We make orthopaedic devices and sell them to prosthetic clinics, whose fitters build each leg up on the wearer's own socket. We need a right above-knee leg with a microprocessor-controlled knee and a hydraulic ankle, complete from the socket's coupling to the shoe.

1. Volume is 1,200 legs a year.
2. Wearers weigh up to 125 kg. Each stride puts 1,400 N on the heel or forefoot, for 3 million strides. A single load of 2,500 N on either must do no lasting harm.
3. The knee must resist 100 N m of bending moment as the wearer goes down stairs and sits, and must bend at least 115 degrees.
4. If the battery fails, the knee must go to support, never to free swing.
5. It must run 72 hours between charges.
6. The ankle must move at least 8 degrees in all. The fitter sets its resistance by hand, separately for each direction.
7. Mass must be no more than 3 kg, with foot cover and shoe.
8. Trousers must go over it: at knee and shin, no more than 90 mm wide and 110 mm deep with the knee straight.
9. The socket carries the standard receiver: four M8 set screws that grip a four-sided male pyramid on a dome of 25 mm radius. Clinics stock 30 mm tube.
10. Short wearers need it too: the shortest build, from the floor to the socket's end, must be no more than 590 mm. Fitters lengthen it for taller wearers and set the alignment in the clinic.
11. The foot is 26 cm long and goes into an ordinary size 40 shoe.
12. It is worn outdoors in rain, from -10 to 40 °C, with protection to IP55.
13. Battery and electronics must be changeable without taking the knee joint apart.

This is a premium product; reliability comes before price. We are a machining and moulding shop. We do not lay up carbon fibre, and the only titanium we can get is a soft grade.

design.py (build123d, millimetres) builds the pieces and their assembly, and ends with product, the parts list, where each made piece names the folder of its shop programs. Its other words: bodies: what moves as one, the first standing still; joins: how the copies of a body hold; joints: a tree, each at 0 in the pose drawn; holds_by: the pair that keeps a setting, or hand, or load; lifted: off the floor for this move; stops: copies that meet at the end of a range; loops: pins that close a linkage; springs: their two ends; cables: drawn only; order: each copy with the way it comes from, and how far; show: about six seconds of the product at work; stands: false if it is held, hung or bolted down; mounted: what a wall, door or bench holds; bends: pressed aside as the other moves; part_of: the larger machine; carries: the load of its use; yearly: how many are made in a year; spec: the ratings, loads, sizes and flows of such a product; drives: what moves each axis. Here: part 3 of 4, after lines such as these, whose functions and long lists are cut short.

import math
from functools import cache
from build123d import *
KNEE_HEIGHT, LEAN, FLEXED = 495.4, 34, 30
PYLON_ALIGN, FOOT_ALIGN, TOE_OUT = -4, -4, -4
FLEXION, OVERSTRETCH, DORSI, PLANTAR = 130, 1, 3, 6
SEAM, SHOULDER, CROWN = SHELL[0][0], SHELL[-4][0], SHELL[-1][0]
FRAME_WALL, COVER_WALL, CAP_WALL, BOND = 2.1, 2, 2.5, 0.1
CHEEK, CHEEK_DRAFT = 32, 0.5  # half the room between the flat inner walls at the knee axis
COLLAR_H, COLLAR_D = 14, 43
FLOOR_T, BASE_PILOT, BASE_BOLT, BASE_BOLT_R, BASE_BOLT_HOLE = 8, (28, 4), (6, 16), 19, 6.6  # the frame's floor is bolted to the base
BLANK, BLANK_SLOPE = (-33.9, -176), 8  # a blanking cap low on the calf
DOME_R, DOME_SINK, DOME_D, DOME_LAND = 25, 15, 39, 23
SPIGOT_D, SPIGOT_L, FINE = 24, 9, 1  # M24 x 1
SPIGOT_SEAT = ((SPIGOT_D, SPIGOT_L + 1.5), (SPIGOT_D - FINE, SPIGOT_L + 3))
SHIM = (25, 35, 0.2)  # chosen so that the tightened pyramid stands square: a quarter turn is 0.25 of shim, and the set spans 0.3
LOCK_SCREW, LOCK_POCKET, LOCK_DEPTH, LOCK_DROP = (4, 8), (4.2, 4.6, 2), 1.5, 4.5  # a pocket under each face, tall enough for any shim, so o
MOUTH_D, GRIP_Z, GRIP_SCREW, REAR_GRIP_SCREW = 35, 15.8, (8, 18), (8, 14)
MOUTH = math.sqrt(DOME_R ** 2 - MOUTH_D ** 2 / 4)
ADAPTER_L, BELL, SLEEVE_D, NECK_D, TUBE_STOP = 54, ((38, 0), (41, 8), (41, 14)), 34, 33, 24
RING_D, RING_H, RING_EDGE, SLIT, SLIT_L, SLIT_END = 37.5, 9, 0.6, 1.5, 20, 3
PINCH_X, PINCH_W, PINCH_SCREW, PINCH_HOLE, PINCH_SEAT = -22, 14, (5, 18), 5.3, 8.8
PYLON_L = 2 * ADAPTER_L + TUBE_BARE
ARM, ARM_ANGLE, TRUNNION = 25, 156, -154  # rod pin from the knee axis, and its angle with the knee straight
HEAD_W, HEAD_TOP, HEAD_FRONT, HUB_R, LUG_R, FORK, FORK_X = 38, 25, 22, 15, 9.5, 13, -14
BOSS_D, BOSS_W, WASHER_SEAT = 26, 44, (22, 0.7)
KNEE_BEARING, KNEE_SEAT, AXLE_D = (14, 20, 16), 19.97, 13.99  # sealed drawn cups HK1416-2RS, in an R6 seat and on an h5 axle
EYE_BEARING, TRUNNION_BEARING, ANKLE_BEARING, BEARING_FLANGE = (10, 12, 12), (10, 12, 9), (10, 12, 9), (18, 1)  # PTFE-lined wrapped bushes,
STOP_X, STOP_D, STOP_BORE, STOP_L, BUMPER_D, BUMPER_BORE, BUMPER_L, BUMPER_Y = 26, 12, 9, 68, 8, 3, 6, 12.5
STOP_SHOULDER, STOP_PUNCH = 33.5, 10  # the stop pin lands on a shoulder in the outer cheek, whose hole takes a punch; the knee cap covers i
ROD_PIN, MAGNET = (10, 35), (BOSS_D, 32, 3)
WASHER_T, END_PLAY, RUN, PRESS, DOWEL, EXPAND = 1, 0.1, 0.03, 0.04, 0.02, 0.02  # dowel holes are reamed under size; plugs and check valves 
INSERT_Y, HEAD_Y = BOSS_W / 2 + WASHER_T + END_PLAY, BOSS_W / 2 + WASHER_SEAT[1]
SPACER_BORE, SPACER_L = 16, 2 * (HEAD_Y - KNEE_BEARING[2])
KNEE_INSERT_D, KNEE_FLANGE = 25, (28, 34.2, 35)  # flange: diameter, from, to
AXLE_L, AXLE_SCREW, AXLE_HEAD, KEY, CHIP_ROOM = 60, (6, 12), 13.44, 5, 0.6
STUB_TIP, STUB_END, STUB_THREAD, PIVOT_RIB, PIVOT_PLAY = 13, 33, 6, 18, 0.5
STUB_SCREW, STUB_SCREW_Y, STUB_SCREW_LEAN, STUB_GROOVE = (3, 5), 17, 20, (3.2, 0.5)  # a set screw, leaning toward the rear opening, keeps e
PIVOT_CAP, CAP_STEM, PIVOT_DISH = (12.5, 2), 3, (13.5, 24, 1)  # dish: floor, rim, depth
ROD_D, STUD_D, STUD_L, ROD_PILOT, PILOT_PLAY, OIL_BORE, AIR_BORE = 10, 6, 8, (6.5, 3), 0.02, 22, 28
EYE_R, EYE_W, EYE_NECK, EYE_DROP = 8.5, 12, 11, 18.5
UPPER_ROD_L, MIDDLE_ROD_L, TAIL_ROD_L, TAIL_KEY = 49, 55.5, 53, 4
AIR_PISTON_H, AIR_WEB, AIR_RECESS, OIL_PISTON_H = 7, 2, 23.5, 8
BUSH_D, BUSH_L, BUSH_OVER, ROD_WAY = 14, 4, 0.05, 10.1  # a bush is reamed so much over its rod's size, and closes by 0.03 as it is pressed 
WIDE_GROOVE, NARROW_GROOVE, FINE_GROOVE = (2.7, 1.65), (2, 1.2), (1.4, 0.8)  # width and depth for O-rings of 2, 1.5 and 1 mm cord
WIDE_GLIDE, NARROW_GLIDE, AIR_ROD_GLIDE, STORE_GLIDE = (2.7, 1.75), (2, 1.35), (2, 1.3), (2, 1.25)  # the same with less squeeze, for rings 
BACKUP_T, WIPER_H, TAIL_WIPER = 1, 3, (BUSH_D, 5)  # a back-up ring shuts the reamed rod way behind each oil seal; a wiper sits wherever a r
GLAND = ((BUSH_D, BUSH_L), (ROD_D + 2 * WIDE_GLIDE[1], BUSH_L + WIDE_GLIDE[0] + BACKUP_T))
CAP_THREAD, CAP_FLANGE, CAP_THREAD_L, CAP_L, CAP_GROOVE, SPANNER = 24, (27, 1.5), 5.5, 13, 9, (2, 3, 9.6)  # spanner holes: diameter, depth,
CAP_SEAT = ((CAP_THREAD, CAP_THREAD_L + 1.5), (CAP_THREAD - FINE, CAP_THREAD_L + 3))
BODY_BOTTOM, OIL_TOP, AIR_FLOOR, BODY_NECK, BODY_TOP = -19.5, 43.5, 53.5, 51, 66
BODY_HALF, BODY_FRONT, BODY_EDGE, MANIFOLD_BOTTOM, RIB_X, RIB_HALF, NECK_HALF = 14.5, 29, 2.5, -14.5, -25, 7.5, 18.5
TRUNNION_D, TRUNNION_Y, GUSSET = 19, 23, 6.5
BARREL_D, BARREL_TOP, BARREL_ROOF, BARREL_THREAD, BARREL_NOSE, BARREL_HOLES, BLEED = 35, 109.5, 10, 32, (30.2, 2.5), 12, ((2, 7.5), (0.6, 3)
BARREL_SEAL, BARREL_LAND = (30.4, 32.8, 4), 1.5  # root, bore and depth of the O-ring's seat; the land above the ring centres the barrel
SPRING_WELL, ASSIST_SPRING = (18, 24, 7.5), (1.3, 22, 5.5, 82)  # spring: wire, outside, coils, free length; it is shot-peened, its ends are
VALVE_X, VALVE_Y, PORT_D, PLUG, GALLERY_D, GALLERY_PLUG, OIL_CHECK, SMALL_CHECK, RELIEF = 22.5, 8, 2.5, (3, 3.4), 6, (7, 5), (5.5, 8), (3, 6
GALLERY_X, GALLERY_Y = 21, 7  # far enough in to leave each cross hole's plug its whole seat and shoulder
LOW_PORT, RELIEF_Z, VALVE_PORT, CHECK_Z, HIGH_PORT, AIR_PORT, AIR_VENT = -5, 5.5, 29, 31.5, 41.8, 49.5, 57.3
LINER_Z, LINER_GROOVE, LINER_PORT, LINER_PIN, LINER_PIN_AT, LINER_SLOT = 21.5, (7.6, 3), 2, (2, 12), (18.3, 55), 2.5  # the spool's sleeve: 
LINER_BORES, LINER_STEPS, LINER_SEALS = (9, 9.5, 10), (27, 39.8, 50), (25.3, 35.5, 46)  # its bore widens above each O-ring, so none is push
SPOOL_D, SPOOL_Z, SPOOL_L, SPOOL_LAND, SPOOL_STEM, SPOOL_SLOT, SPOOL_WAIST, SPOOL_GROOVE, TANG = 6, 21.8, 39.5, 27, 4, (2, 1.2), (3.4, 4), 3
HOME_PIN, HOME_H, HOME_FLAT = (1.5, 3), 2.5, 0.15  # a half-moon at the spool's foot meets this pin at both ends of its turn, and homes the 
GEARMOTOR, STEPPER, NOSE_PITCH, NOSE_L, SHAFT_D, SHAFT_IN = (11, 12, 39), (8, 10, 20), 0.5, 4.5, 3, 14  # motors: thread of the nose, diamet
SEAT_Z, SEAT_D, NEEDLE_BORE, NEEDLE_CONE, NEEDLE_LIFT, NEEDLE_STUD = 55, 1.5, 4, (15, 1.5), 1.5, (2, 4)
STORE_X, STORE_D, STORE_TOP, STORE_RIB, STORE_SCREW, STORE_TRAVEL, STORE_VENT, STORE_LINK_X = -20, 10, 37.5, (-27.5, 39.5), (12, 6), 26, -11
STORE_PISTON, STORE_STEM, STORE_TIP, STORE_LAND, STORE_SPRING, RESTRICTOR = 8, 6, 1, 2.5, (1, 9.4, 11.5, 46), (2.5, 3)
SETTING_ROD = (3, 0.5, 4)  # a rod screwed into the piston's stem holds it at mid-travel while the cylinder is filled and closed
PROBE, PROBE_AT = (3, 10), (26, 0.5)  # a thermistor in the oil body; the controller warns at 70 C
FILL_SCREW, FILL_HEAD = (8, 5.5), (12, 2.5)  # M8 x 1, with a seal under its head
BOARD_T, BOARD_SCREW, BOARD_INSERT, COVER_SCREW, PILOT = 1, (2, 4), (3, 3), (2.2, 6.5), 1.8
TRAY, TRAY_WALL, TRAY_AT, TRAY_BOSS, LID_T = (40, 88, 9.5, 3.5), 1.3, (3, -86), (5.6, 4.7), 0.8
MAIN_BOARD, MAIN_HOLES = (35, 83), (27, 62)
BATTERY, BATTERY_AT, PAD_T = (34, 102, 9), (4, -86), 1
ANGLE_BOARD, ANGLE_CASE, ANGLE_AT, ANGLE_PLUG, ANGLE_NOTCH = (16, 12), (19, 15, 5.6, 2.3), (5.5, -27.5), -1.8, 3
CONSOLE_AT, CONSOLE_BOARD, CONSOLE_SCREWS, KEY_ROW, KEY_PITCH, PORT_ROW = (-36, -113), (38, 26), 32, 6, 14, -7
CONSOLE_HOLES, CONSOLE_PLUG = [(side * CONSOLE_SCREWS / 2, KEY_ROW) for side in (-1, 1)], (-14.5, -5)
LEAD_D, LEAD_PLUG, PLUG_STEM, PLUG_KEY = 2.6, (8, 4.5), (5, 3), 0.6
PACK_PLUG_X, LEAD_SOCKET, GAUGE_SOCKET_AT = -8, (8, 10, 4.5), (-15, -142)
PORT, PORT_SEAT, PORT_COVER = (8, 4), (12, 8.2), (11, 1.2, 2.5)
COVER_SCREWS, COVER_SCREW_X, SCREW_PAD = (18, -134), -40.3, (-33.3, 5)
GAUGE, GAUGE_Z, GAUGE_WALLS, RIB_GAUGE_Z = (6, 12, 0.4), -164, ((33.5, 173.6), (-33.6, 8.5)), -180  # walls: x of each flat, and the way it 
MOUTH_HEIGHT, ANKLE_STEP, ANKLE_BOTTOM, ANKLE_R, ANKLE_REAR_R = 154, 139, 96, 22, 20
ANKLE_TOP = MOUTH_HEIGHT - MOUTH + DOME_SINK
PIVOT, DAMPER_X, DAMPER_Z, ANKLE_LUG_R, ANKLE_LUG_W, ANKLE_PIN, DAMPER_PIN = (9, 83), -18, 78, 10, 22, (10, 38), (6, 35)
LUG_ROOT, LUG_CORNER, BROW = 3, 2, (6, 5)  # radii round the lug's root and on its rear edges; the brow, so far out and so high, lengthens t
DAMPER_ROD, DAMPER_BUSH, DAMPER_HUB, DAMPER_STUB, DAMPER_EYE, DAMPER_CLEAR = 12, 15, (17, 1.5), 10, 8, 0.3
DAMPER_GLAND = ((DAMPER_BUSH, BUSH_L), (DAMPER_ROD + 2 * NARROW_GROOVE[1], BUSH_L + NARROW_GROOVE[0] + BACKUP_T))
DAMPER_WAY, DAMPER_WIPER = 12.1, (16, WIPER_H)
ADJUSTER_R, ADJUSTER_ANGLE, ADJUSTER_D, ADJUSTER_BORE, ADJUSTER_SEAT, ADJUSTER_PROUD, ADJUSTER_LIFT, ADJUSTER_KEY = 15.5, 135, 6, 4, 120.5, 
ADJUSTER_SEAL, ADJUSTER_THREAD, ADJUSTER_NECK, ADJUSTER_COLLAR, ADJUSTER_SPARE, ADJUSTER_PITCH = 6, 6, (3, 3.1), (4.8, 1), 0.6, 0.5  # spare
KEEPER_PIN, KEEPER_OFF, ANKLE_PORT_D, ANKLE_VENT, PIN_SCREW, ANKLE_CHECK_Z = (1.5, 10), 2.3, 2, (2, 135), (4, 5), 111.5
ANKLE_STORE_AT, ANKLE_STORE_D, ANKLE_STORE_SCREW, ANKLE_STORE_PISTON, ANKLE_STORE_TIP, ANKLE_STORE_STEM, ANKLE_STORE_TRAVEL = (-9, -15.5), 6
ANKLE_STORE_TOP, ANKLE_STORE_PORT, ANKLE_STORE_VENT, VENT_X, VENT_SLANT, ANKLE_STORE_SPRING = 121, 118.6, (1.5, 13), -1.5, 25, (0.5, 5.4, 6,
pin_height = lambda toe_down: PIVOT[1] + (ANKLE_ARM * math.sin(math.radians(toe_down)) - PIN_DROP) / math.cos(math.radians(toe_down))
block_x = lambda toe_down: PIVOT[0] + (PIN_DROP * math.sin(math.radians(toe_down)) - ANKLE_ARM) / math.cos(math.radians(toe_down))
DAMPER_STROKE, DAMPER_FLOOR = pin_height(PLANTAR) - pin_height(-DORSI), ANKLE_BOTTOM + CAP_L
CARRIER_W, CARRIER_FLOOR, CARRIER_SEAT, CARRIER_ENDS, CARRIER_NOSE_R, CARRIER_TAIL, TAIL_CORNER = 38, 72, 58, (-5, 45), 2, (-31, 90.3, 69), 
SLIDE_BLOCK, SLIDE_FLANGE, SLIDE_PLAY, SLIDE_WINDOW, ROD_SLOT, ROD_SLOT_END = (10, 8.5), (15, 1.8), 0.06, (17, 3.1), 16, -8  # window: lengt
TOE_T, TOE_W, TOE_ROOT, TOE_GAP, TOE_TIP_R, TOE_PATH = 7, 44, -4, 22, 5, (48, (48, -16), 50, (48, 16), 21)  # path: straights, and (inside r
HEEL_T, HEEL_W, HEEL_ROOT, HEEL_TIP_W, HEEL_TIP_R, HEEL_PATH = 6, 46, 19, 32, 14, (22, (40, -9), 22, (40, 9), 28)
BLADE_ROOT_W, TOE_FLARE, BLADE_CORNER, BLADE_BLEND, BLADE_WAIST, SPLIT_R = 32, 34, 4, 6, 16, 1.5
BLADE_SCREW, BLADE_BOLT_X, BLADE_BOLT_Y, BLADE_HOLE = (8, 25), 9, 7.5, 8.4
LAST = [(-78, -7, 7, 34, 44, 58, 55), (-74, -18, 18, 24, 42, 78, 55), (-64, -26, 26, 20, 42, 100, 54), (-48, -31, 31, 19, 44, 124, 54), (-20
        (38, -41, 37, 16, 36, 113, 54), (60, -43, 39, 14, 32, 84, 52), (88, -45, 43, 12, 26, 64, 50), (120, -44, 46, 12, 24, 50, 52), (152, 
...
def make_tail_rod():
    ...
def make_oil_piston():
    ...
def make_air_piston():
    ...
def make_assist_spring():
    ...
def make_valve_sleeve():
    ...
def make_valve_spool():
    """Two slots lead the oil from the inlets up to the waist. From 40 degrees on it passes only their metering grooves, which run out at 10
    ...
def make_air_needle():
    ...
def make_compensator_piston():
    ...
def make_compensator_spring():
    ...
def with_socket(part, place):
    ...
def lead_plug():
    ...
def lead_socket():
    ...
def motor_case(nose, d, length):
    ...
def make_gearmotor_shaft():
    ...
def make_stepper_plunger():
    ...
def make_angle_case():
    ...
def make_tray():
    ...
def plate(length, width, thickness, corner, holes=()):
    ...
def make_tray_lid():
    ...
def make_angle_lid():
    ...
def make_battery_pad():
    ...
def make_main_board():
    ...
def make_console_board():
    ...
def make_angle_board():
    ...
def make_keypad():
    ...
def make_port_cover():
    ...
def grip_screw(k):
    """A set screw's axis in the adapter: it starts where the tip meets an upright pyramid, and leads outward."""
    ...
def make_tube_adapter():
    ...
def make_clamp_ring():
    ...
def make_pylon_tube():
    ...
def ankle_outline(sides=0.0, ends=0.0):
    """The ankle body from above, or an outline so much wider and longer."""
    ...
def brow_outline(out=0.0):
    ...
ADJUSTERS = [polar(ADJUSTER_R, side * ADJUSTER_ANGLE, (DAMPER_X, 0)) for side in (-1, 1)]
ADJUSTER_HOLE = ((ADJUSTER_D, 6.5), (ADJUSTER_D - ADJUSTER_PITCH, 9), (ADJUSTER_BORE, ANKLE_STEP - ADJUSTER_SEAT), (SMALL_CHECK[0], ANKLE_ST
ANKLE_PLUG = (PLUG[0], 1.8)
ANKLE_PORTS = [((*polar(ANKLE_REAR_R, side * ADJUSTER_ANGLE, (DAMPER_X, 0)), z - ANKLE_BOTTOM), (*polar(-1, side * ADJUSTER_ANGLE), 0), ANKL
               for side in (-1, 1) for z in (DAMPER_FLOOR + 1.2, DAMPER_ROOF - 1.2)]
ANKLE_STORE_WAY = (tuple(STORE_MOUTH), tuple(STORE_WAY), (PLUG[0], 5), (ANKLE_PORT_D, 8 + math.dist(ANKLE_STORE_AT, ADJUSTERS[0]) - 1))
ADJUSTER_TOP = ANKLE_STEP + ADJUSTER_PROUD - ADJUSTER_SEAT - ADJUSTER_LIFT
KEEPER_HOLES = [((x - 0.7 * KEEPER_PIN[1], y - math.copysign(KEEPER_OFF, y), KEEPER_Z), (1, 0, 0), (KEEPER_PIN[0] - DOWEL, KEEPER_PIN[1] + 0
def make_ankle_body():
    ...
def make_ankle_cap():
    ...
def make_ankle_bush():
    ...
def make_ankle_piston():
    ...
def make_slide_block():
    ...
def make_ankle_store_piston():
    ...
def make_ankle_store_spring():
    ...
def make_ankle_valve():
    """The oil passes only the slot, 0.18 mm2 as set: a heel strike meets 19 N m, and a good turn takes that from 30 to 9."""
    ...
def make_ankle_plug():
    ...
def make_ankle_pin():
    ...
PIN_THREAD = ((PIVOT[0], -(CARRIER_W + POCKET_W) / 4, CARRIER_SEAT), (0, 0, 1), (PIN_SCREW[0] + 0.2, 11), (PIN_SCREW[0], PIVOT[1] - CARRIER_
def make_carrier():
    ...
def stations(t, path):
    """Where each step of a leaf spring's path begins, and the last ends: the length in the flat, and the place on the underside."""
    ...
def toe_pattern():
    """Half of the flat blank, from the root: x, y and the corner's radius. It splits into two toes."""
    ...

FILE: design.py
def heel_pattern():
    _, seat, begin, end, _, tip = (s for s, _ in stations(HEEL_T, HEEL_PATH))
    return [(0, BLADE_ROOT_W / 2, BLADE_CORNER), (seat - 2, HEEL_W / 2, BLADE_BLEND), (begin + 2, HEEL_W / 2, BLADE_BLEND), (end - 4.5, HEEL_TIP_W / 2, BLADE_WAIST), (tip, HEEL_TIP_W / 2, HEEL_TIP_R)]


def mirrored(half):
    return [*half, *((x, -y, r) for x, y, r in half[::-1] if y)]


def blade(t, path, pattern, bolts):
    """A leaf spring along +x from the origin, over its underside, rolled from its flat blank."""
    with BuildSketch(mode=Mode.PRIVATE) as blank:
        Polygon(*((x, y) for x, y, _ in mirrored(pattern)[::-1]), align=None)
        for x, y, r in mirrored(pattern):
            fillet(corners(blank, (x, y)), r)
        with Locations(*((bolts, side * BLADE_BOLT_Y) for side in (-1, 1))):
            Circle(BLADE_HOLE / 2, mode=Mode.SUBTRACT)
    with BuildPart() as leaf:
        for step, (s, place) in zip(path, stations(t, path)):
            if isinstance(step, tuple):
                radius, turn = step
                ends = [f for f in leaf.faces() if abs(Plane(place).to_local_coords(f.center()).X) < 1e-4]
                revolve(ends, Axis((place * Pos(0, 0, radius + t if turn > 0 else -radius)).position, (0, -math.copysign(1, turn), 0)), abs(turn))
            else:
                stretch = (Pos(-s, 0) * blank.sketch) & (Pos(step / 2, 0) * Face(Wire.make_rect(step, 2 * TOE_W)))
                extrude([place * f for f in stretch.faces()], t, dir=Plane(place).z_dir)
    return leaf.part


def make_toe_spring():
    return blade(TOE_T, TOE_PATH, toe_pattern(), BLADE_BOLT_X - TOE_ROOT)


def make_heel_spring():
    return blade(HEEL_T, HEEL_PATH, heel_pattern(), HEEL_ROOT - BLADE_BOLT_X)


def below_rim(drop=0.0):
    return Pos(0, 0, -drop) * across(side_view(RIM, [(220, RIM[-1][1]), (220, -20)], [(RIM[0][0], -20)]))


def foot_room():
    """The room in the foot shell, with a lip over the heel's tip"""
    with BuildPart() as room:
        add(last(-FOOT_WALL))
        add(below_rim(RIM_LIP), mode=Mode.INTERSECT)
        with Locations((HEEL_LIP, 0, HEEL_SOLE + HEEL_T - HEEL_LIP_GRIP)):
            Box(40, 100, HEEL_LIP_T, align=(Align.MAX, Align.CENTER, Align.MIN), mode=Mode.SUBTRACT)
        with BuildSketch(Plane.XY.offset(RIM[2][1] - 2 * RIM_LIP)):
            with Locations((FOOT_MOUTH_X, 0)):
                SlotOverall(*FOOT_MOUTH)
        extrude(amount=40)
    return room.part


def foot_outside():
    """The foot's form with the bead round its mouth."""
    with BuildPart() as outside:
        add(last(RIM_BEAD))
        add(below_rim(RIM_LIP) - last(), mode=Mode.SUBTRACT)
    return outside.part


def make_foot_shell():
    with BuildPart() as foot:
        add(foot_outside())
        add(below_rim(), mode=Mode.INTERSECT)
        add(foot_room(), mode=Mode.SUBTRACT)
    return foot.part


def filling(*corners):
    """What fills the foot shell within that outline."""
    with BuildPart() as foam:
        add(last(-FOOT_WALL - 0.05))
        add(across(side_view(*([corner] for corner in corners))), mode=Mode.INTERSECT)
    return foam.part


def make_heel_cushion():
    return filling((-100, 0), (HEEL_CUSHION, 0), (HEEL_CUSHION, HEEL_SOLE), (-100, HEEL_SOLE))


def make_toe_cushion():
    return filling((TOE_CUSHION, 0), (TOE_TIP, 0), (TOE_TIP, TOE_SOLE), (TOE_CUSHION, TOE_SOLE))


def make_toe_filler():
    return filling((TOE_TIP, 0), (200, 0), (200, 70), (TOE_TIP, 70))


def make_sock():
    with BuildPart() as sock:
        middle = DAMPER_X / 2
        loft([Pos(middle, 0, z) * Rot(0, slope, 0) * Pos(-middle, 0, 0) * ankle_outline(sides, ends) for z, sides, ends, slope in even(SOCK, 1)], ruled=True)
        extrude(ankle_outline(-0.05, -0.05), ANKLE_TOP, dir=(0, 0, 1), mode=Mode.SUBTRACT)
        extrude(brow_outline(-0.05), ANKLE_BOTTOM + BROW[1], dir=(0, 0, 1), mode=Mode.SUBTRACT)
    return sock.part


def tread_arches():
    with BuildPart() as arches:
        with BuildSketch(Plane.XZ):
            for x, z, width in TREADS[5:-1]:
                with Locations((x, z + 2)):
                    SlotOverall(8 + 2 * TREAD_ARCH, width + 2 * TREAD_ARCH, rotation=90)
        extrude(amount=70, both=True)
        Box(400, 60, 100, mode=Mode.SUBTRACT)
    return arches.part


def vents(panel):
    """Staggered rows of places within that outline."""
    face = Face(Wire.make_polygon(panel))
    rows = [((k + row % 2 / 2) * VENT_PITCH, row * VENT_PITCH * math.sqrt(3) / 2) for row in range(-10, 20) for k in range(-15, 35)]
    return [place for place in rows if face.is_inside(place)]


def make_shoe():
    upper = lambda out: Solid.make_loft([foot_section(*row) for row in grown(even([SHOE_HEEL, *grown(LAST, SHOE_WALL), SHOE_TOE], 6), out)])
    sole = lambda out: Solid.make_loft([foot_section(x, a - out, b + out, *rest) for x, a, b, *rest in even(SOLE, 6)])
    below_topline = lambda drop: Pos(0, 0, -drop) * across(side_view(TOPLINE, [(220, 60), (220, 0)], [(TOPLINE[0][0], 0)]))
    with BuildPart() as shoe:
        add(upper(OVERLAY))
        add(below_topline(0), mode=Mode.INTERSECT)
        quarters = across(side_view(HEEL_COUNTER, [(HEEL_COUNTER[-1][0], -5), (TOE_CAP[0][0], -5)], TOE_CAP, [(TOE_CAP[-1][0], 120), (HEEL_COUNTER[0][0], 120)]))
        add((quarters & below_topline(BINDING)) - upper(0), mode=Mode.SUBTRACT)
        add(last(SHOE_WALL + 2) & across(side_view(STRAP[:2], STRAP[2:])))
        add(sole(0))
        add(sole(1) & tread_arches())
        with BuildSketch(Plane.XZ.offset(-STRAP_TAB[1])):
            with Locations(STRAP_TAB[0:3:2]):
                RectangleRounded(*STRAP_TAB[3:], 6, rotation=76)
        extrude(amount=-10)
        add(last(0.05), mode=Mode.SUBTRACT)
        with BuildSketch(Plane.XZ):
            for x, z, width in TREADS:
                with Locations((x, z - 3)):
                    SlotOverall(18, width, rotation=90)
        extrude(amount=70, both=True, mode=Mode.SUBTRACT)
        punches = [Solid.make_cylinder(VENT_D / 2, 140, Plane((x, -70, z), z_dir=(0, 1, 0))) for panel in SIDE_VENTS for x, z in vents(panel)]
        punches += [Solid.make_cylinder(VENT_D / 2, 30, Plane((x, y, TOP_VENTS_Z))) for x, y in vents(TOP_VENTS)]
        add(punches, mode=Mode.SUBTRACT)
    return shoe.part


# ---- Standard parts

def socket_screw(d, length, head, height, key, dome=False):
    with BuildPart() as screw:
        revolve(stepped(-length, (d, 0), (head, height)), Axis.Z)
        chamfer(rims(screw, (d, -length)), min(0.12 * d, 0.6))
        fillet(rims(screw, (head, height)), 0.8 * height if dome else 0.4)
        with BuildSketch(Plane.XY.offset(height)):
            RegularPolygon(key / 2, 6, major_radius=False)
        extrude(amount=-0.55 * height, mode=Mode.SUBTRACT)
    return screw.part


def set_screw(d, length):
    with BuildPart() as screw:
        revolve(stepped(-length, (d, 0)), Axis.Z)
        chamfer(rims(screw, (d, -length)), min(0.12 * d, 0.6))
        with BuildSketch():
            RegularPolygon(d / 4, 6, major_radius=False)
        extrude(amount=-0.39 * length, mode=Mode.SUBTRACT)
    return screw.part


def cross_recess(z):
    add([Pos(0, 0, z - 1) * Solid.extrude(Face(Wire.make_rect(*sides)), (0, 0, 1)) for sides in ((2, 0.5), (0.5, 2))], mode=Mode.SUBTRACT)


def pan_screw(d, length):
    with BuildPart() as screw:
        revolve(turned((0, -length), (0.76 * d, -length), (d, 0.12 * d - length), (d, 0), (2 * d, 0), (2 * d, 0.36 * d), (1.2 * d, 0.8 * d), (0, 0.8 * d)), Axis.Z)
        cross_recess(0.8 * d)
    return screw.part


def tapping_screw(d, length):
    with BuildPart() as screw:
        revolve(turned((0, -length), (0.4, -length), (d, 0.8 * d - length), (d, 0), (4.2, 0), (4.2, 1.06), (2.8, 1.83), (0, 1.83)), Axis.Z)
        cross_recess(1.83)
    return screw.part


def o_ring(bore, cord):
    with BuildPart() as seal:
        Torus((bore + cord) / 2, cord / 2)
    return seal.part


def rod_wiper(rod, d):
    """Its lip is at the top."""
    with BuildPart() as wiper:
        revolve(turned((rod + 0.8, 0), (d + PRESS, 0), (d + PRESS, WIPER_H - 0.8), (rod + 0.8, WIPER_H), (rod - RUN, WIPER_H), (rod + 0.8, WIPER_H / 2)), Axis.Z)
    return wiper.part


def countersunk_screw(d, length, head, key):
    with BuildPart() as screw:
        revolve(turned((0, -length), (d - 1.2, -length), (d, 0.6 - length), (d, (d - head) / 2), (head, 0), (0, 0)), Axis.Z)
        with BuildSketch():
            RegularPolygon(key / 2, 6, major_radius=False)
        extrude(amount=-0.44 * d, mode=Mode.SUBTRACT)
    return screw.part


def plain_bush(bore, d, length, flanged=False):
    """At its fitted bore and its free outside; the flange's face is at z = 0."""
    with BuildPart() as bush:
        revolve(stepped(0, *[BEARING_FLANGE] * flanged, (d + PRESS, length), bore=bore + RUN), Axis.Z)
        chamfer(rims(bush, (d + PRESS, length)), 0.3)
    return bush.part


def plug(d, length):
    return slug(d + EXPAND, length)


def check_valve(d, length):
    """A cartridge with its poppet shut."""
    with BuildPart() as valve:
        add(ring(0, d + EXPAND, length, 0.1 * d))
        for z, way in ((0, 1), (length, -1)):
            drill((0, 0, z), (0, 0, way), (0.45 * d, 0.35 * length))
    return valve.part


def slug(d, length, bore=0):
    with BuildPart() as piece:
        revolve(stepped(-length, (d, 0), bore=bore), Axis.Z)
    return piece.part


# ---- Sizes that follow from those above

PIN_X, PIN_Z = polar(ARM, ARM_ANGLE + FLEXED)
reach = lambda flexed: math.dist(polar(ARM, ARM_ANGLE + flexed), (0, TRUNNION))
REACH, ROCK = reach(FLEXED), math.degrees(math.atan2(PIN_X, PIN_Z - TRUNNION))
UPPER_ROD_Z = REACH - EYE_DROP - UPPER_ROD_L
MIDDLE_ROD_Z = UPPER_ROD_Z - AIR_WEB - MIDDLE_ROD_L
WELL_FLOOR = AIR_FLOOR - SPRING_WELL[2]
ASSIST_FITTED = UPPER_ROD_Z - AIR_WEB - WELL_FLOOR
STORE_SEAT, STORE_Z = BODY_BOTTOM + STORE_SCREW[1], STORE_TOP - STORE_TRAVEL / 2 - STORE_PISTON
STORE_FITTED = STORE_Z - STORE_SEAT
STORE_STEM_L = STORE_FITTED - STORE_TRAVEL / 2
NEEDLE_COLLAR = BODY_TOP - NOSE_L - SEAT_Z - NEEDLE_LIFT
DAMPER_NECK = DAMPER_FLOOR + DAMPER_CLEAR - pin_height(-DORSI)
DAMPER_END = DAMPER_NECK + 2 * DAMPER_HUB[1] + OIL_PISTON_H + DAMPER_STUB
ANKLE_STORE_SEAT, ANKLE_STORE_Z = ANKLE_BOTTOM + ANKLE_STORE_SCREW[1], ANKLE_STORE_TOP - ANKLE_STORE_TRAVEL / 2 - ANKLE_STORE_PISTON
ANKLE_STORE_FITTED = ANKLE_STORE_Z - ANKLE_STORE_SEAT
MAIN_SCREWS = [(i * MAIN_HOLES[0] / 2, k * MAIN_HOLES[1] / 2) for i in (-1, 1) for k in (-1, 1)]
TOE_UNDER, HEEL_UNDER = CARRIER_SEAT - TOE_T, CARRIER_SEAT - TOE_T - HEEL_T
toe_end, heel_end = stations(TOE_T, TOE_PATH)[-1][1].position, stations(HEEL_T, HEEL_PATH)[-1][1].position
TOE_TIP, TOE_SOLE, HEEL_SOLE = TOE_ROOT + toe_end.X, TOE_UNDER + toe_end.Z, HEEL_UNDER + heel_end.Z

# ---- Where each link stands

FLIP, SIDES = Rot(180, 0, 0), (Rot(90, 0, 0), Rot(-90, 0, 0))  # SIDES: z toward the outer and the inner side
SHIN = Pos(0, 0, KNEE_HEIGHT) * Rot(0, LEAN, 0)
THIGH = SHIN * Rot(0, -FLEXED, 0)
CYLINDER = SHIN * Pos(0, 0, TRUNNION) * Rot(0, ROCK, 0)
BASE = SHIN * Pos(0, 0, SEAM - COLLAR_H)
PYLON = BASE * Pos(0, 0, DOME_SINK - SHIM[2]) * Rot(0, PYLON_ALIGN, 0) * Pos(0, 0, -MOUTH)
ADAPTERS = (PYLON * FLIP, PYLON * Pos(0, 0, -PYLON_L) * Rot(0, 0, TOE_OUT))
ANKLE_DOME = ADAPTERS[1] * Pos(0, 0, -MOUTH) * Rot(0, FOOT_ALIGN, 0) * Pos(0, 0, DOME_SINK)
ANKLE = ANKLE_DOME * Pos(0, 0, -SHIM[2] - ANKLE_TOP)
ANKLE_AXIS = ANKLE * Pos(PIVOT[0], 0, PIVOT[1])
FOOT = ANKLE_AXIS * Rot(0, -DORSI, 0) * Pos(-PIVOT[0], 0, -PIVOT[1])
DAMPER = ANKLE * Pos(DAMPER_X, 0, pin_height(-DORSI))
BLOCKS = FOOT * Pos(block_x(-DORSI), 0, DAMPER_Z)
TOE = FOOT * Pos(TOE_ROOT, 0, TOE_UNDER)
HEEL = FOOT * Pos(HEEL_ROOT, 0, HEEL_UNDER) * Rot(0, 0, 180)
CONSOLE = SHIN * console().location
on_wall = lambda x, z: Pos(x, cheek(z), z) * Rot(90 - CHEEK_DRAFT, 0, 0)
BOARD_TRAY, ANGLE_SENSOR = SHIN * on_wall(*TRAY_AT), SHIN * on_wall(*ANGLE_AT)
PACK = SHIN * Rot(0, 0, 180) * on_wall(-BATTERY_AT[0], BATTERY_AT[1])
SPOOL, NEEDLE, STORE = CYLINDER * Pos(VALVE_X, -VALVE_Y, 0), CYLINDER * Pos(VALVE_X, VALVE_Y, 0), CYLINDER * Pos(STORE_X, 0, 0)
FILL_WAY, RELIEF_WAY = (CYLINDER * Pos(GALLERY_X, side * GALLERY_Y, 0) for side in (1, -1))
BLANKING = SHIN * Pos(BLANK[0], 0, BLANK[1]) * Rot(0, -90 - BLANK_SLOPE, 0)
up = lambda z: Pos(0, 0, z)
mouth_of = lambda hole: Plane(hole[0], z_dir=-Vector(hole[1])).location
GLANDS = [CYLINDER * up(BARREL_TOP - WIPER_H), CYLINDER * up(OIL_TOP) * FLIP, CYLINDER * up(BODY_BOTTOM + CAP_L)]
ANKLE_GLAND, ANKLE_STORE = ANKLE * Pos(DAMPER_X, 0, DAMPER_FLOOR), ANKLE * Pos(*ANKLE_STORE_AT)
PYRAMIDS = [BASE * FLIP * up(SHIM[2]) * Rot(0, 0, -90), ANKLE_DOME * Rot(0, 0, -90), THIGH * up(HEAD_TOP + SHIM[2])]  # the lock screw lies along x
LOCKS = [place * up(-LOCK_DROP) * Rot(0, 90, 0) * up(SPIGOT_D / 2 - LOCK_DEPTH + LOCK_SCREW[1]) for place in PYRAMIDS]
BUMPERS = [THIGH * Plane(face, z_dir=inward).location for face, inward in BUMPER_SEATS]
PACK_SOCKET, GAUGE_WALL = Pos(PACK_PLUG_X, BATTERY[1] / 2, BATTERY[2] / 2) * Rot(-90, 0, 0), SHIN * on_wall(*GAUGE_SOCKET_AT)
CONSOLE_SOCKET = CONSOLE * Pos(*CONSOLE_PLUG) * FLIP
LEAD_PLUGS = [SPOOL * up(BODY_TOP + GEARMOTOR[2]), NEEDLE * up(BODY_TOP + STEPPER[2]), GAUGE_WALL * up(LEAD_SOCKET[2]), PACK * up(PAD_T) * PACK_SOCKET, CONSOLE_SOCKET * up(LEAD_SOCKET[2])]
GAUGES = [SHIN * seat.location for seat in gauge_seats()]
CAPS = [CYLINDER * up(BODY_BOTTOM), ANKLE * Pos(DAMPER_X, 0, ANKLE_BOTTOM)]
WIPERS = [GLANDS[0], CAPS[0] * up(TAIL_WIPER[1] - CAP_FLANGE[1]) * FLIP]
PLUGS = [CYLINDER * mouth_of(hole) for hole in BODY_PORTS]
STUB_LOCKS = [CYLINDER * mouth_of(hole) * up((TRUNNION_BEARING[0] - TRUNNION_D) / 2 - STUB_GROOVE[1] + STUB_SCREW[1]) for hole in STUB_SCREW_HOLES]
ANKLE_PLUGS = [*(ANKLE * up(ANKLE_BOTTOM) * mouth_of(hole) for hole in ANKLE_PORTS), ANKLE * up(ANKLE_BOTTOM) * mouth_of(ANKLE_STORE_WAY) * up(ANKLE_PLUG[1] - ANKLE_STORE_WAY[2][1])]
VALVES = [ANKLE * Pos(x, y, ADJUSTER_SEAT + ADJUSTER_LIFT) for x, y in ADJUSTERS]
COVER_FIXINGS = [SHIN * Pos(COVER_SCREW_X, side * COVER_SCREWS[0] / 2, COVER_SCREWS[1]) * Rot(0, -90, 0) for side in (-1, 1)]
BOARD_FIXINGS = [*(BOARD_TRAY * Pos(x, y, TRAY_BOSS[1] + BOARD_T) for x, y in MAIN_SCREWS), *(CONSOLE * Pos(x, y) * FLIP for x, y in CONSOLE_HOLES)]
BLADE_BOLTS = [FOOT * Pos(BLADE_BOLT_X, side * BLADE_BOLT_Y, HEEL_UNDER) * FLIP for side in (-1, 1)]


def gripping(adapter, pyramid, k, length):
    """A set screw, run in until the rim of its tip meets the tilted pyramid."""
    screw = adapter * grip_screw(k)
    face = max((Plane(screw.inverse() * pyramid * up(MOUTH - DOME_SINK) * grip_screw(i)) for i in range(4)), key=lambda p: p.z_dir.Z)
    tip = (face.origin.dot(face.z_dir) + (GRIP_SCREW[0] / 2 - 0.6) * math.hypot(face.z_dir.X, face.z_dir.Y)) / face.z_dir.Z
    return screw * up(tip + length)


COUPLINGS = list(zip(ADAPTERS, PYRAMIDS))
GRIPS = [gripping(*pair, k, GRIP_SCREW[1]) for pair in COUPLINGS for k in (0, 1, 3)]
REAR_GRIPS = [gripping(*pair, 2, REAR_GRIP_SCREW[1]) for pair in COUPLINGS]
PINCHES = [adapter * up(ADAPTER_L - RING_H / 2) * FLIP for adapter in ADAPTERS]

if __name__ == "__main__":
    pyramid, shim, lock_screw, bush, bumper, pivot_cap = make_pyramid(), ring(*SHIM), set_screw(*LOCK_SCREW), make_guide_bush(), make_bumper(), make_pivot_cap()
    adapter, clamp_ring, grip, rear_grip, pinch_bolt = make_tube_adapter(), make_clamp_ring(), set_screw(*GRIP_SCREW), set_screw(*REAR_GRIP_SCREW), socket_screw(*PINCH_SCREW, 8.5, 5, 4)
    knee_bearing, knee_washer, knee_insert, axle_screw = ring(KNEE_BEARING[0] + DOWEL, *KNEE_BEARING[1:], 0.4), make_knee_washer(), make_knee_insert(), countersunk_screw(*AXLE_SCREW, AXLE_HEAD, 4)
    stub_bearing, stub, ankle_bearing, slide_block, keeper_pin = plain_bush(*TRUNNION_BEARING, True), make_stub_shaft(), plain_bush(*ANKLE_BEARING, True), make_slide_block(), dowel(*KEEPER_PIN)

    base_bolt, lead_end, gauge = socket_screw(*BASE_BOLT, 10, 6, 5), lead_plug(), plate(*GAUGE, 0.5)
    backup, wiper = ring(ROD_D, GLAND[1][0], BACKUP_T), rod_wiper(ROD_D, BUSH_D)
    rod_seal, oil_seal, valve_seal, valve, port_plug, ankle_plug, check = o_ring(10, 2), o_ring(18, 2), o_ring(2.5, 1), make_ankle_valve(), plug(*PLUG), make_ankle_plug(), check_valve(*SMALL_CHECK)
    board_screw, board_insert, cover_screw, blade_bolt = pan_screw(*BOARD_SCREW), slug(*BOARD_INSERT, BOARD_SCREW[0]), tapping_screw(*COVER_SCREW), socket_screw(*BLADE_SCREW, 14, 4.4, 5, dome=True)
    assembly = Compound(children=[
        THIGH * make_knee_head(),  # Knee head-1
        *[place * lock_screw for place in LOCKS],  # Lock screw
        *[THIGH * side * up(HEAD_Y - KNEE_BEARING[2]) * knee_bearing for side in SIDES],  # Knee bearing
        THIGH * SIDES[0] * up(-SPACER_L / 2) * make_bearing_spacer(),  # Bearing spacer-1
        THIGH * SIDES[1] * up(HEAD_W / 2) * ring(MAGNET[0] + BOND, *MAGNET[1:]),  # Ring magnet-1
        SHIN * Pos(PIN_X, 0, PIN_Z) * SIDES[0] * up(-ROD_PIN[1] / 2) * dowel(*ROD_PIN),  # Rod pin-1
        SHIN * make_frame(),  # Frame-1
        SHIN * make_knee_cap(),  # Knee cap-1
        SHIN * make_rear_cover(),  # Rear cover-1
        *[place * cover_screw for place in COVER_FIXINGS],  # Cover screw
        BASE * make_base(),  # Base-1
        *[SHIN * Pos(x, y, SEAM + FLOOR_T) * base_bolt for x, y in BASE_BOLTS],  # Base bolt
        *[place * pyramid for place in PYRAMIDS],  # Pyramid
        *[place * up(-SHIM[2]) * shim for place in PYRAMIDS],  # Timing shim
        *[place * gauge for place in GAUGES],  # Strain gauge
        GAUGE_WALL * lead_socket(),  # Gauge socket-1
        SHIN * SIDES[0] * make_knee_axle(),  # Knee axle-1
        *[SHIN * side * up(KNEE_FLANGE[2]) * axle_screw for side in SIDES],  # Axle screw
        *[SHIN * side * up(INSERT_Y) * knee_insert for side in SIDES],  # Knee insert
        *[THIGH * side * up(BOSS_W / 2) * knee_washer for side in SIDES],  # Knee washer
        SHIN * Pos(STOP_X, 0, 0) * SIDES[1] * up(-STOP_SHOULDER) * make_stop_pin(),  # Stop pin-1
        *[place * bumper for place in BUMPERS],  # Bumper
        *[CYLINDER * side * up(STUB_TIP) * stub for side in SIDES],  # Stub shaft
        *[place * set_screw(*STUB_SCREW) for place in STUB_LOCKS],  # Stub screw
        *[place * pivot_cap for place in (*(CYLINDER * side * up(STUB_END) for side in SIDES), BLANKING)],  # Pivot cap
        CYLINDER * make_oil_body(),  # Oil body-1
        *[SHIN * up(TRUNNION) * side * up(TRUNNION_Y + PIVOT_PLAY) * stub_bearing for side in SIDES],  # Trunnion bearing
        CYLINDER * up(BODY_TOP) * make_air_barrel(),  # Air barrel-1
        CYLINDER * up(BODY_TOP - (BARREL_SEAL[2] + BARREL_LAND) / 2) * o_ring(30, 1.5),  # Barrel seal-1
        CAPS[0] * make_end_cap(),  # End cap-1
        CAPS[1] * make_ankle_cap(),  # Ankle cap-1
        *[place * up(CAP_GROOVE + WIDE_GROOVE[0] / 2) * oil_seal for place in CAPS],  # Cap seal
        *[place * up(-BUSH_L) * bush for place in GLANDS],  # Guide bush
        ANKLE_GLAND * up(-BUSH_L) * make_ankle_bush(),  # Ankle bush-1
        GLANDS[0] * up(-BUSH_L - AIR_ROD_GLIDE[0] / 2) * o_ring(10, 1.5),  # Air rod seal-1
        *[place * up(-BUSH_L - WIDE_GLIDE[0] / 2) * rod_seal for place in GLANDS[1:]],  # Rod seal
        *[place * up(-GLAND[1][1]) * backup for place in GLANDS[1:]],  # Back-up ring
        *[place * wiper for place in WIPERS],  # Wiper
        ANKLE_GLAND * up(-BUSH_L - NARROW_GROOVE[0] / 2) * o_ring(12, 1.5),  # Ankle rod seal-1
        ANKLE_GLAND * up(-DAMPER_GLAND[1][1]) * ring(DAMPER_ROD, DAMPER_GLAND[1][0], BACKUP_T),  # Ankle back-up ring-1
        CAPS[1] * up(DAMPER_WIPER[1] - CAP_FLANGE[1]) * FLIP * rod_wiper(DAMPER_ROD, DAMPER_WIPER[0]),  # Ankle wiper-1
        *[place * port_plug for place in PLUGS],  # Port plug
        RELIEF_WAY * up(MANIFOLD_BOTTOM) * FLIP * plug(*GALLERY_PLUG),  # Gallery plug-1
        RELIEF_WAY * up(RELIEF_Z) * check_valve(*RELIEF),  # Relief valve-1
        FILL_WAY * up(MANIFOLD_BOTTOM) * FLIP * socket_screw(*FILL_SCREW, *FILL_HEAD, 4),  # Fill screw-1
        CYLINDER * Pos(-OIL_BORE / 2 - 0.3, 0, HIGH_PORT) * Rot(0, -90, 0) * check_valve(*RESTRICTOR),  # Restrictor-1
        FILL_WAY * up(CHECK_Z) * check_valve(*OIL_CHECK),  # Oil check valve-1
        *[place * check for place in (CYLINDER * mouth_of(BODY_VENTS[0]) * up(-SMALL_CHECK[1]), *(ANKLE * Pos(x, y, ANKLE_CHECK_Z) for x, y in ADJUSTERS))],  # Check valve
        CYLINDER * up(REACH) * make_rod_eye(),  # Rod eye-1
        CYLINDER * up(REACH) * SIDES[0] * up(-EYE_BEARING[2] / 2) * plain_bush(*EYE_BEARING),  # Eye bearing-1
        CYLINDER * up(UPPER_ROD_Z) * make_upper_rod(),  # Upper rod-1
        CYLINDER * up(UPPER_ROD_Z - AIR_PISTON_H) * make_air_piston(),  # Air piston-1
        CYLINDER * up(UPPER_ROD_Z - AIR_PISTON_H / 2) * o_ring(25, 1.5),  # Air piston seal-1
        CYLINDER * up(MIDDLE_ROD_Z) * make_middle_rod(),  # Middle rod-1
        CYLINDER * up(MIDDLE_ROD_Z - OIL_PISTON_H) * make_oil_piston(),  # Oil piston-1
        *[place * oil_seal for place in (CYLINDER * up(MIDDLE_ROD_Z - OIL_PISTON_H / 2), DAMPER * up(DAMPER_NECK + DAMPER_HUB[1] + OIL_PISTON_H / 2))],  # Piston seal
        CYLINDER * up(MIDDLE_ROD_Z - OIL_PISTON_H) * make_tail_rod(),  # Tail rod-1
        CYLINDER * up(WELL_FLOOR) * make_assist_spring(),  # Assist spring-1
        SPOOL * up(LINER_Z) * make_valve_sleeve(),  # Valve sleeve-1
        SPOOL * up(LINER_SEALS[0]) * o_ring(7, 1),  # Lower sleeve seal-1
        SPOOL * up(LINER_SEALS[1]) * o_ring(7.5, 1),  # Middle sleeve seal-1
        SPOOL * up(LINER_SEALS[2]) * o_ring(8, 1),  # Upper sleeve seal-1
        CYLINDER * mouth_of(LINER_PIN_HOLE) * up(-LINER_PIN[1]) * dowel(*LINER_PIN),  # Sleeve pin-1
        SPOOL * up(SPOOL_Z) * make_valve_spool(),  # Valve spool-1
        SPOOL * up(SPOOL_Z + SPOOL_GROOVE) * valve_seal,  # Spool seal-1
        SPOOL * up(LINER_Z) * mouth_of(HOME_HOLE) * up(-HOME_PIN[1] - RUN) * dowel(*HOME_PIN),  # Home pin-1
        SPOOL * up(BODY_TOP) * motor_case(*GEARMOTOR),  # Gearmotor-1
        SPOOL * up(BODY_TOP) * make_gearmotor_shaft(),  # Gearmotor shaft-1
        NEEDLE * up(BODY_TOP) * motor_case(*STEPPER),  # Stepper-1
        NEEDLE * up(SEAT_Z + NEEDLE_LIFT / 2 + NEEDLE_COLLAR) * make_stepper_plunger(),  # Stepper plunger-1
        NEEDLE * up(SEAT_Z + NEEDLE_LIFT / 2) * make_air_needle(),  # Air needle-1
        CYLINDER * Pos(*PROBE_AT, BODY_TOP) * slug(*PROBE),  # Oil probe-1
        *[place * lead_end for place in LEAD_PLUGS],  # Lead plug
        STORE * up(STORE_Z) * make_compensator_piston(),  # Compensator piston-1
        STORE * up(STORE_Z + STORE_PISTON - STORE_TIP - STORE_LAND) * o_ring(7.5, 1.5),  # Compensator seal-1
        STORE * up(STORE_SEAT) * make_compensator_spring(),  # Compensator spring-1
        STORE * up(BODY_BOTTOM) * FLIP * set_screw(*STORE_SCREW),  # Compensator screw-1
        BOARD_TRAY * make_tray(),  # Tray-1
        BOARD_TRAY * up(TRAY[2] + BOND) * make_tray_lid(),  # Tray lid-1
        BOARD_TRAY * up(TRAY_BOSS[1]) * make_main_board(),  # Main board-1
        *[place * board_screw for place in BOARD_FIXINGS],  # Board screw
        *[place * up(-BOARD_T) * board_insert for place in BOARD_FIXINGS],  # Board insert
        ANGLE_SENSOR * make_angle_case(),  # Angle case-1
        ANGLE_SENSOR * up(TRAY_WALL) * make_angle_board(),  # Angle board-1
        ANGLE_SENSOR * up(ANGLE_CASE[2] + BOND) * make_angle_lid(),  # Angle lid-1
        PACK * make_battery_pad(),  # Battery pad-1
        PACK * up(PAD_T) * with_socket(plate(*BATTERY, 2), PACK_SOCKET),  # Battery-1
        CONSOLE * make_console_board(),  # Console board-1
        CONSOLE_SOCKET * lead_socket(),  # Console socket-1
        CONSOLE * Pos(0, KEY_ROW, BOARD_T) * make_keypad(),  # Keypad-1
        CONSOLE * Pos(0, PORT_ROW, BOARD_T + PORT[1]) * slug(*PORT),  # Charging socket-1
        CONSOLE * Pos(0, PORT_ROW, PORT_SEAT[1]) * make_port_cover(),  # Port cover-1
        *[place * adapter for place in ADAPTERS],  # Tube adapter
        *[place * clamp_ring for place in PINCHES],  # Clamp ring
        *[place * Pos(PINCH_X, -PINCH_W / 2, 0) * SIDES[0] * pinch_bolt for place in PINCHES],  # Pinch bolt
        *[place * grip for place in GRIPS],  # Set screw
        *[place * rear_grip for place in REAR_GRIPS],  # Rear set screw
        ADAPTERS[0] * up(TUBE_STOP) * make_pylon_tube(),  # Pylon tube-1
        ANKLE * up(ANKLE_BOTTOM) * make_ankle_body(),  # Ankle body-1
        *[place * valve for place in VALVES],  # Ankle valve
        *[place * up(ADJUSTER_SEAL) * valve_seal for place in VALVES],  # Valve seal
        *[place * ankle_plug for place in ANKLE_PLUGS],  # Ankle plug
        *[ANKLE * up(ANKLE_BOTTOM) * mouth_of(hole) * up(-hole[2][1]) * keeper_pin for hole in KEEPER_HOLES],  # Keeper pin
        ANKLE_STORE * up(ANKLE_STORE_Z) * make_ankle_store_piston(),  # Ankle compensator piston-1
        ANKLE_STORE * up(ANKLE_STORE_Z + ANKLE_STORE_PISTON - ANKLE_STORE_TIP - STORE_LAND) * o_ring(3.5, 1.5),  # Ankle compensator seal-1
        ANKLE_STORE * up(ANKLE_STORE_SEAT) * make_ankle_store_spring(),  # Ankle compensator spring-1
        ANKLE_STORE * up(ANKLE_BOTTOM) * FLIP * set_screw(*ANKLE_STORE_SCREW),  # Ankle compensator screw-1
        *[ANKLE_AXIS * side * up(ANKLE_LUG_W / 2 + BEARING_FLANGE[1]) * FLIP * ankle_bearing for side in SIDES],  # Ankle bearing
        DAMPER * make_ankle_piston(),  # Ankle piston-1
        DAMPER * up(DAMPER_END - 3) * o_ring(9.5, 1.5),  # Stub seal-1
        DAMPER * SIDES[0] * up(-DAMPER_PIN[1] / 2) * dowel(*DAMPER_PIN),  # Damper pin-1
        *[BLOCKS * side * up(ROD_SLOT / 2 - END_PLAY) * slide_block for side in SIDES],  # Slide block
        ANKLE_AXIS * SIDES[0] * up(-ANKLE_PIN[1] / 2) * make_ankle_pin(),  # Ankle pin-1
        FOOT * mouth_of(PIN_THREAD) * up(CARRIER_SEAT - PIVOT[1] + (ANKLE_PIN[0] - RUN) / 2 + PIN_SCREW[1]) * set_screw(*PIN_SCREW),  # Pin screw-1
        FOOT * make_carrier(),  # Carrier-1
        TOE * make_toe_spring(),  # Toe spring-1
        HEEL * make_heel_spring(),  # Heel spring-1
        *[place * blade_bolt for place in BLADE_BOLTS],  # Spring bolt
        ANKLE * make_sock(),  # Sock-1
        FOOT * make_foot_shell(),  # Foot shell-1
        FOOT * make_heel_cushion(),  # Heel cushion-1
        FOOT * make_toe_cushion(),  # Toe cushion-1
        FOOT * make_toe_filler(),  # Toe filler-1
        FOOT * make_shoe(),  # Shoe-1
    ])

# ---- The product

X, Y, Z, BACK, OUT, DOWN = (1, 0, 0), (0, 1, 0), (0, 0, 1), (-1, 0, 0), (0, -1, 0), (0, 0, -1)
at = lambda frame, x=0, y=0, z=0: list((frame * Pos(x, y, z)).position)
way = lambda frame, v: list((frame * Pos(*v)).position - frame.position)
copies = lambda name, *numbers: [f"{name}-{n}" for n in numbers]
one = lambda *names: [f"{name}-1" for name in names]
thread = lambda male, d, pitch, a, b: {"male": male, "d": d, "pitch": pitch, "from": list(a), "to": list(b)}
axial = lambda male, d, pitch, a, b, x=0, y=0: thread(male, d, pitch, (x, y, a), (x, y, b))
made = lambda folder, material, finish, *threads, **more: {"folder": folder, "material": material, "finish": finish, **({"threads": list(threads)} if threads else {}), **more}
unit = lambda name, material, finish, grams, *threads, **more: {"bought": name, "material": material, "finish": finish, "grams": grams, **({"threads": list(threads)} if threads else {}), **more}
put = lambda names, frame, v, travel: {"put": names.split(", "), "from": way(frame, v), "travel": travel}
lead = lambda names, frame, *moves: {"put": names.split(", "), "path": [way(frame, v) for v in moves]}
first = lambda name: {"put": [name]}
pyramid_steps = lambda n: [put(f"Timing shim-{n}", PYRAMIDS[n - 1], Z, 5), put(f"Pyramid-{n}", PYRAMIDS[n - 1], Z, 15), put(f"Lock screw-{n}", LOCKS[n - 1], Z, 18)]
both = lambda name, frame, travel, a=1, b=2: [put(f"{name}-{a}", frame, OUT, travel), put(f"{name}-{b}", frame, Y, travel)]
swung = lambda name, wall, pivot, angle: {**put(name, wall, (*polar(1, 90 + angle), 0), 150), "turn": {"at": at(wall, *pivot), "axis": way(wall, Z), "angle": angle}}
on = lambda body, frame, point, heading: [body, at(frame, *point), way(frame, Vector(heading).normalized())]
socket = lambda x, end: on("shin", BOARD_TRAY, (x, end * MAIN_BOARD[1] / 2, LEAD_Z), (0, -end, 0))
gauge_lead = lambda n, x, heading, *run: {"d": 1.2, "finish": "black rubber", "through": [on("shin", SHIN, tuple(gauge_seats()[n].offset(GAUGE[2]).origin), heading), *(on("shin", SHIN, *point) for point in run),
                                                                                         on("shin", GAUGE_WALL, (x, -LEAD_SOCKET[1] / 2, LEAD_SOCKET[2] / 2), Y)]}
LEAD_Z = TRAY_BOSS[1] + BOARD_T + 1.5
ALLOY, HARD, RACE = "aluminium 7075-T6", "stainless steel 420", "bearing steel 100Cr6"
BLACK, MATT, PALE = "#0c0c0e anodised aluminium", "#262628 plastic", "aluminium"
SPIGOT = axial(True, SPIGOT_D, FINE, -2, -SPIGOT_L)
nose = lambda motor: axial(True, motor[0], NOSE_PITCH, 0, -NOSE_L)
plug_end = lambda body, n, heading: on(body, LEAD_PLUGS[n], (*(Vector(heading) * LEAD_PLUG[0] / 2 + (0, 0, LEAD_PLUG[1] / 2)),), heading)
GEAR_UNIT, STEP_UNIT = "DC gear motor 12 mm 6 V 1 W 100:1 with encoder, IP67, with socket", "captive linear stepper 10 mm 5 V 1 W, IP67, with socket"
ANKLE_VALVES, ADJUSTER_RANGE = ("first ankle valve", "second ankle valve"), (-360 * ADJUSTER_LIFT / ADJUSTER_PITCH, 360 * ADJUSTER_SPARE / ADJUSTER_PITCH)
SLIDES, SLEEVE_SEALS = ("outer slide block", "inner slide block"), ("Lower sleeve seal", "Middle sleeve seal", "Upper sleeve seal")
STROKE = (-TRUNNION - ARM - REACH, reach(-OVERSTRETCH) - REACH)

product = {
    "name": "Microprocessor knee leg with hydraulic ankle",
    "yearly": 1200,
    "pieces": {
        "Knee head": made("knee_head", ALLOY, BLACK, axial(False, SPIGOT_D, FINE, HEAD_TOP, HEAD_TOP - SPIGOT_SEAT[0][1])),
        "Pyramid": made("pyramid", HARD, "blackened steel", SPIGOT),
        "Frame": made("frame", "aluminium A356", "#08080a paint"),
        "Knee cap": made("knee_cap", "TPU", MATT),
        "Rear cover": made("rear_cover", "PC-ABS", MATT),
        "Base": made("base", ALLOY, BLACK, axial(False, SPIGOT_D, FINE, 0, SPIGOT_SEAT[0][1])),
        "Knee axle": made("knee_axle", RACE, "nickel", *(axial(False, AXLE_SCREW[0], 1, s * AXLE_L / 2, s * (AXLE_L / 2 - AXLE_THREAD)) for s in (-1, 1))),
        "Knee insert": made("knee_insert", ALLOY, BLACK),
        "Knee washer": made("knee_washer", "PTFE", "white plastic"),
        "Bearing spacer": made("bearing_spacer", "aluminium 6061-T6", PALE),
        "Stop pin": made("stop_pin", HARD, "stainless steel"),
        "Bumper": made("bumper", "rubber NBR", "black rubber"),

        "Stub shaft": made("stub_shaft", HARD, "stainless steel", axial(False, STUB_THREAD, 1, STUB_END - STUB_TIP, STUB_END - STUB_TIP - CAP_STEM - 1.5)),
        "Pivot cap": made("pivot_cap", "PA6", "#141416 plastic"),
        "Oil body": made("oil_body", ALLOY, "#4a4a48 anodised aluminium", axial(False, CAP_THREAD, FINE, BODY_BOTTOM, BODY_BOTTOM + CAP_SEAT[0][1]),
                         axial(False, BARREL_THREAD, FINE, BODY_TOP - BARREL_SEAL[2], BODY_TOP - BARREL_SEAT[1][1])),
        "Air barrel": made("air_barrel", "aluminium 6061-T6", PALE, axial(True, BARREL_THREAD, FINE, -BARREL_SEAL[2], AIR_FLOOR + 0.5 - BODY_TOP + BARREL_NOSE[1])),
        "End cap": made("end_cap", ALLOY, PALE, axial(True, CAP_THREAD, FINE, 1.5, CAP_THREAD_L)),
        "Guide bush": made("guide_bush", "phosphor bronze", "bronze"),
        "Rod eye": made("rod_eye", HARD, "stainless steel", axial(False, STUD_D, 1, -EYE_DROP, STUD_L + 1.5 - EYE_DROP)),
        "Upper rod": made("upper_rod", "alloy steel 42CrMo4", "chrome", axial(True, STUD_D, 1, -UPPER_PILOT - 1.5, -UPPER_PILOT - STUD_L), axial(True, STUD_D, 1, UPPER_ROD_L + 1.5, UPPER_ROD_L + STUD_L)),
        "Middle rod": made("middle_rod", "alloy steel 42CrMo4", "chrome", *(axial(False, STUD_D, 1, z + s * ROD_SOCKET[0][1], z + s * ROD_SOCKET[1][1]) for z, s in ((0, 1), (MIDDLE_ROD_L, -1)))),
        "Tail rod": made("tail_rod", "alloy steel 42CrMo4", "chrome", axial(True, STUD_D, 1, TAIL_PILOT + 1.5, TAIL_PILOT + STUD_L)),
        "Oil piston": made("oil_piston", ALLOY, PALE),
        "Air piston": made("air_piston", ALLOY, PALE),
        "Assist spring": made("assist_spring", "spring steel", "steel"),
        "Valve spool": made("valve_spool", HARD, "stainless steel"),
        "Valve sleeve": made("valve_sleeve", HARD, "stainless steel"),
        "Air needle": made("air_needle", "stainless steel 303", "stainless steel", axial(True, NEEDLE_STUD[0], 0.4, NEEDLE_COLLAR + 1.2, NEEDLE_COLLAR + NEEDLE_STUD[1])),
        "Compensator piston": made("compensator_piston", "aluminium 6061-T6", PALE, axial(False, *SETTING_ROD[:2], -STORE_STEM_L, tapped(*SETTING_ROD)[0][1] - STORE_STEM_L)),
        "Compensator spring": made("compensator_spring", "spring steel", "steel"),
        "Tray": made("tray", "PC-ABS", "black plastic"),
        "Tray lid": made("tray_lid", "PC", "clear"),
        "Angle case": made("angle_case", "PC-ABS", "black plastic"),
        "Angle lid": made("angle_lid", "PC", "clear"),
        "Battery pad": made("battery_pad", "foam", "black foam"),
        # The knee is open at the back: the main and the angle board are sealed in their cases with their sockets, the console board is varnished and its switches lie
        # under the keypad, and motors, pack, needle bearings and every plug outside those cases are sealed types.
        "Main board": made("main_board", "FR4", "green"),
        "Angle board": made("angle_board", "FR4", "green"),
        "Console board": made("console_board", "FR4", "green"),
        "Keypad": made("keypad", "silicone", "#6a6c70 plastic"),
        "Port cover": made("port_cover", "silicone", MATT),
        "Tube adapter": made("tube_adapter", HARD, "stainless steel"),
        "Clamp ring": made("clamp_ring", HARD, "stainless steel"),
        "Pylon tube": made("pylon_tube", ALLOY, BLACK),
        "Ankle body": made("ankle_body", ALLOY, BLACK, axial(False, SPIGOT_D, FINE, ANKLE_TOP - ANKLE_BOTTOM, ANKLE_TOP - ANKLE_BOTTOM - SPIGOT_SEAT[0][1]),
                           axial(False, CAP_THREAD, FINE, 0, CAP_SEAT[0][1], DAMPER_X), *(axial(False, ADJUSTER_D, ADJUSTER_PITCH, ANKLE_STEP - ANKLE_BOTTOM, ANKLE_STEP - ANKLE_BOTTOM - ADJUSTER_HOLE[0][1], x, y) for x, y in ADJUSTERS)),
        "Ankle piston": made("ankle_piston", "alloy steel 42CrMo4", "chrome"),
        "Ankle valve": made("ankle_valve", "stainless steel 303", "stainless steel", axial(True, ADJUSTER_D, ADJUSTER_PITCH, ADJUSTER_TOP, ADJUSTER_TOP - ADJUSTER_THREAD)),
        "Ankle plug": made("ankle_plug", "stainless steel 303", "stainless steel"),
        "Ankle pin": made("ankle_pin", HARD, "stainless steel"),
        "Ankle cap": made("ankle_cap", ALLOY, PALE, axial(True, CAP_THREAD, FINE, 1.5, CAP_THREAD_L)),
        "Ankle bush": made("ankle_bush", "phosphor bronze", "bronze"),
        "Slide block": made("slide_block", "phosphor bronze", "bronze"),
        "Ankle compensator piston": made("ankle_compensator_piston", "aluminium 6061-T6", PALE),
        "Ankle compensator spring": made("ankle_compensator_spring", "spring steel", "steel"),
        "Carrier": made("carrier", ALLOY, BLACK),
        "Toe spring": made("toe_spring", "spring steel", "#0c0c0e paint"),
        "Heel spring": made("heel_spring", "spring steel", "#0c0c0e paint"),
        "Foot shell": made("foot_shell", "silicone", "#f6dac2 plastic"),
        "Toe filler": made("toe_filler", "foam", "#e8dcc0 foam"),
        "Heel cushion": made("heel_cushion", "foam", "#c8b078 foam"),
        "Toe cushion": made("toe_cushion", "foam", "#c8b078 foam"),
        "Lock screw": {"bought": "ISO4026 M4x8"}, "Ankle compensator screw": {"bought": "ISO4026 M8x6"},
        "Base bolt": {"bought": "ISO4762 M6x16"}, "Axle screw": {"bought": "ISO10642 M6x12"},
        "Set screw": {"bought": "ISO4026 M8x18", "finish": "zinc steel"}, "Rear set screw": {"bought": "ISO4026 M8x14", "finish": "zinc steel"},
        "Pinch bolt": {"bought": "ISO4762 M5x18", "finish": "zinc steel"}, "Spring bolt": {"bought": "ISO7380 M8x25"}, "Cover screw": {"bought": "TAPPING 2.2x6.5"}, "Board screw": {"bought": "ISO7045 M2x4"}, "Board insert": {"bought": "INSERT M2x3"},
        "Pin screw": {"bought": "ISO4026 M4x5"}, "Stub screw": {"bought": "ISO4026 M3x5"}, "Home pin": {"bought": "ISO2338 1.5x3"}, "Keeper pin": {"bought": "ISO2338 1.5x10"}, "Sleeve pin": {"bought": "ISO2338 2x12"},
        "Rod pin": unit("hardened dowel pin ISO 8734 10 x 35, 60 HRC", RACE, "steel", 21.5), "Damper pin": unit("hardened dowel pin ISO 8734 6 x 35, 60 HRC", RACE, "steel", 7.7),
        # O-rings are nitrile: 90 Shore where they hold the oil's working pressure, 70 Shore on the air side, the spool and the compensators; those on the knee's rod and pistons are PTFE-coated.
        "Rod seal": {"bought": "ORING 10x2"}, "Cap seal": {"bought": "ORING 18x2"}, "Piston seal": {"bought": "ORING 18x2"}, "Barrel seal": {"bought": "ORING 30x1.5"}, "Air piston seal": {"bought": "ORING 25x1.5"},
        "Spool seal": {"bought": "ORING 2.5x1"}, "Compensator seal": {"bought": "ORING 7.5x1.5"}, "Valve seal": {"bought": "ORING 2.5x1"}, "Stub seal": {"bought": "ORING 9.5x1.5"},
        "Ankle rod seal": {"bought": "ORING 12x1.5"}, "Ankle compensator seal": {"bought": "ORING 3.5x1.5"}, "Air rod seal": {"bought": "ORING 10x1.5"},
        "Lower sleeve seal": {"bought": "ORING 7x1"}, "Middle sleeve seal": {"bought": "ORING 7.5x1"}, "Upper sleeve seal": {"bought": "ORING 8x1"},
        "Back-up ring": unit("solid PTFE back-up ring 10 x 13.5 x 1", "PTFE", "white plastic", 0.14), "Ankle back-up ring": unit("solid PTFE back-up ring 12 x 14.4 x 1", "PTFE", "white plastic", 0.11),
        "Wiper": unit("press-in rod wiper 10 x 14 x 3, NBR in a steel case", "rubber NBR", "black rubber", 0.5), "Ankle wiper": unit("press-in rod wiper 12 x 16 x 3, NBR in a steel case", "rubber NBR", "black rubber", 0.6),
        "Knee bearing": unit("sealed drawn cup needle bearing HK1416-2RS", RACE, "steel", 13),
        "Eye bearing": unit("PTFE-lined wrapped bush 10 x 12 x 12, bronze-backed", "bronze", "bronze", 3.3),
        "Trunnion bearing": unit("PTFE-lined flanged bush 10 x 12 x 9, bronze-backed", "bronze", "bronze", 3.5),
        "Ankle bearing": unit("PTFE-lined flanged bush 10 x 12 x 9, bronze-backed", "bronze", "bronze", 3.5),
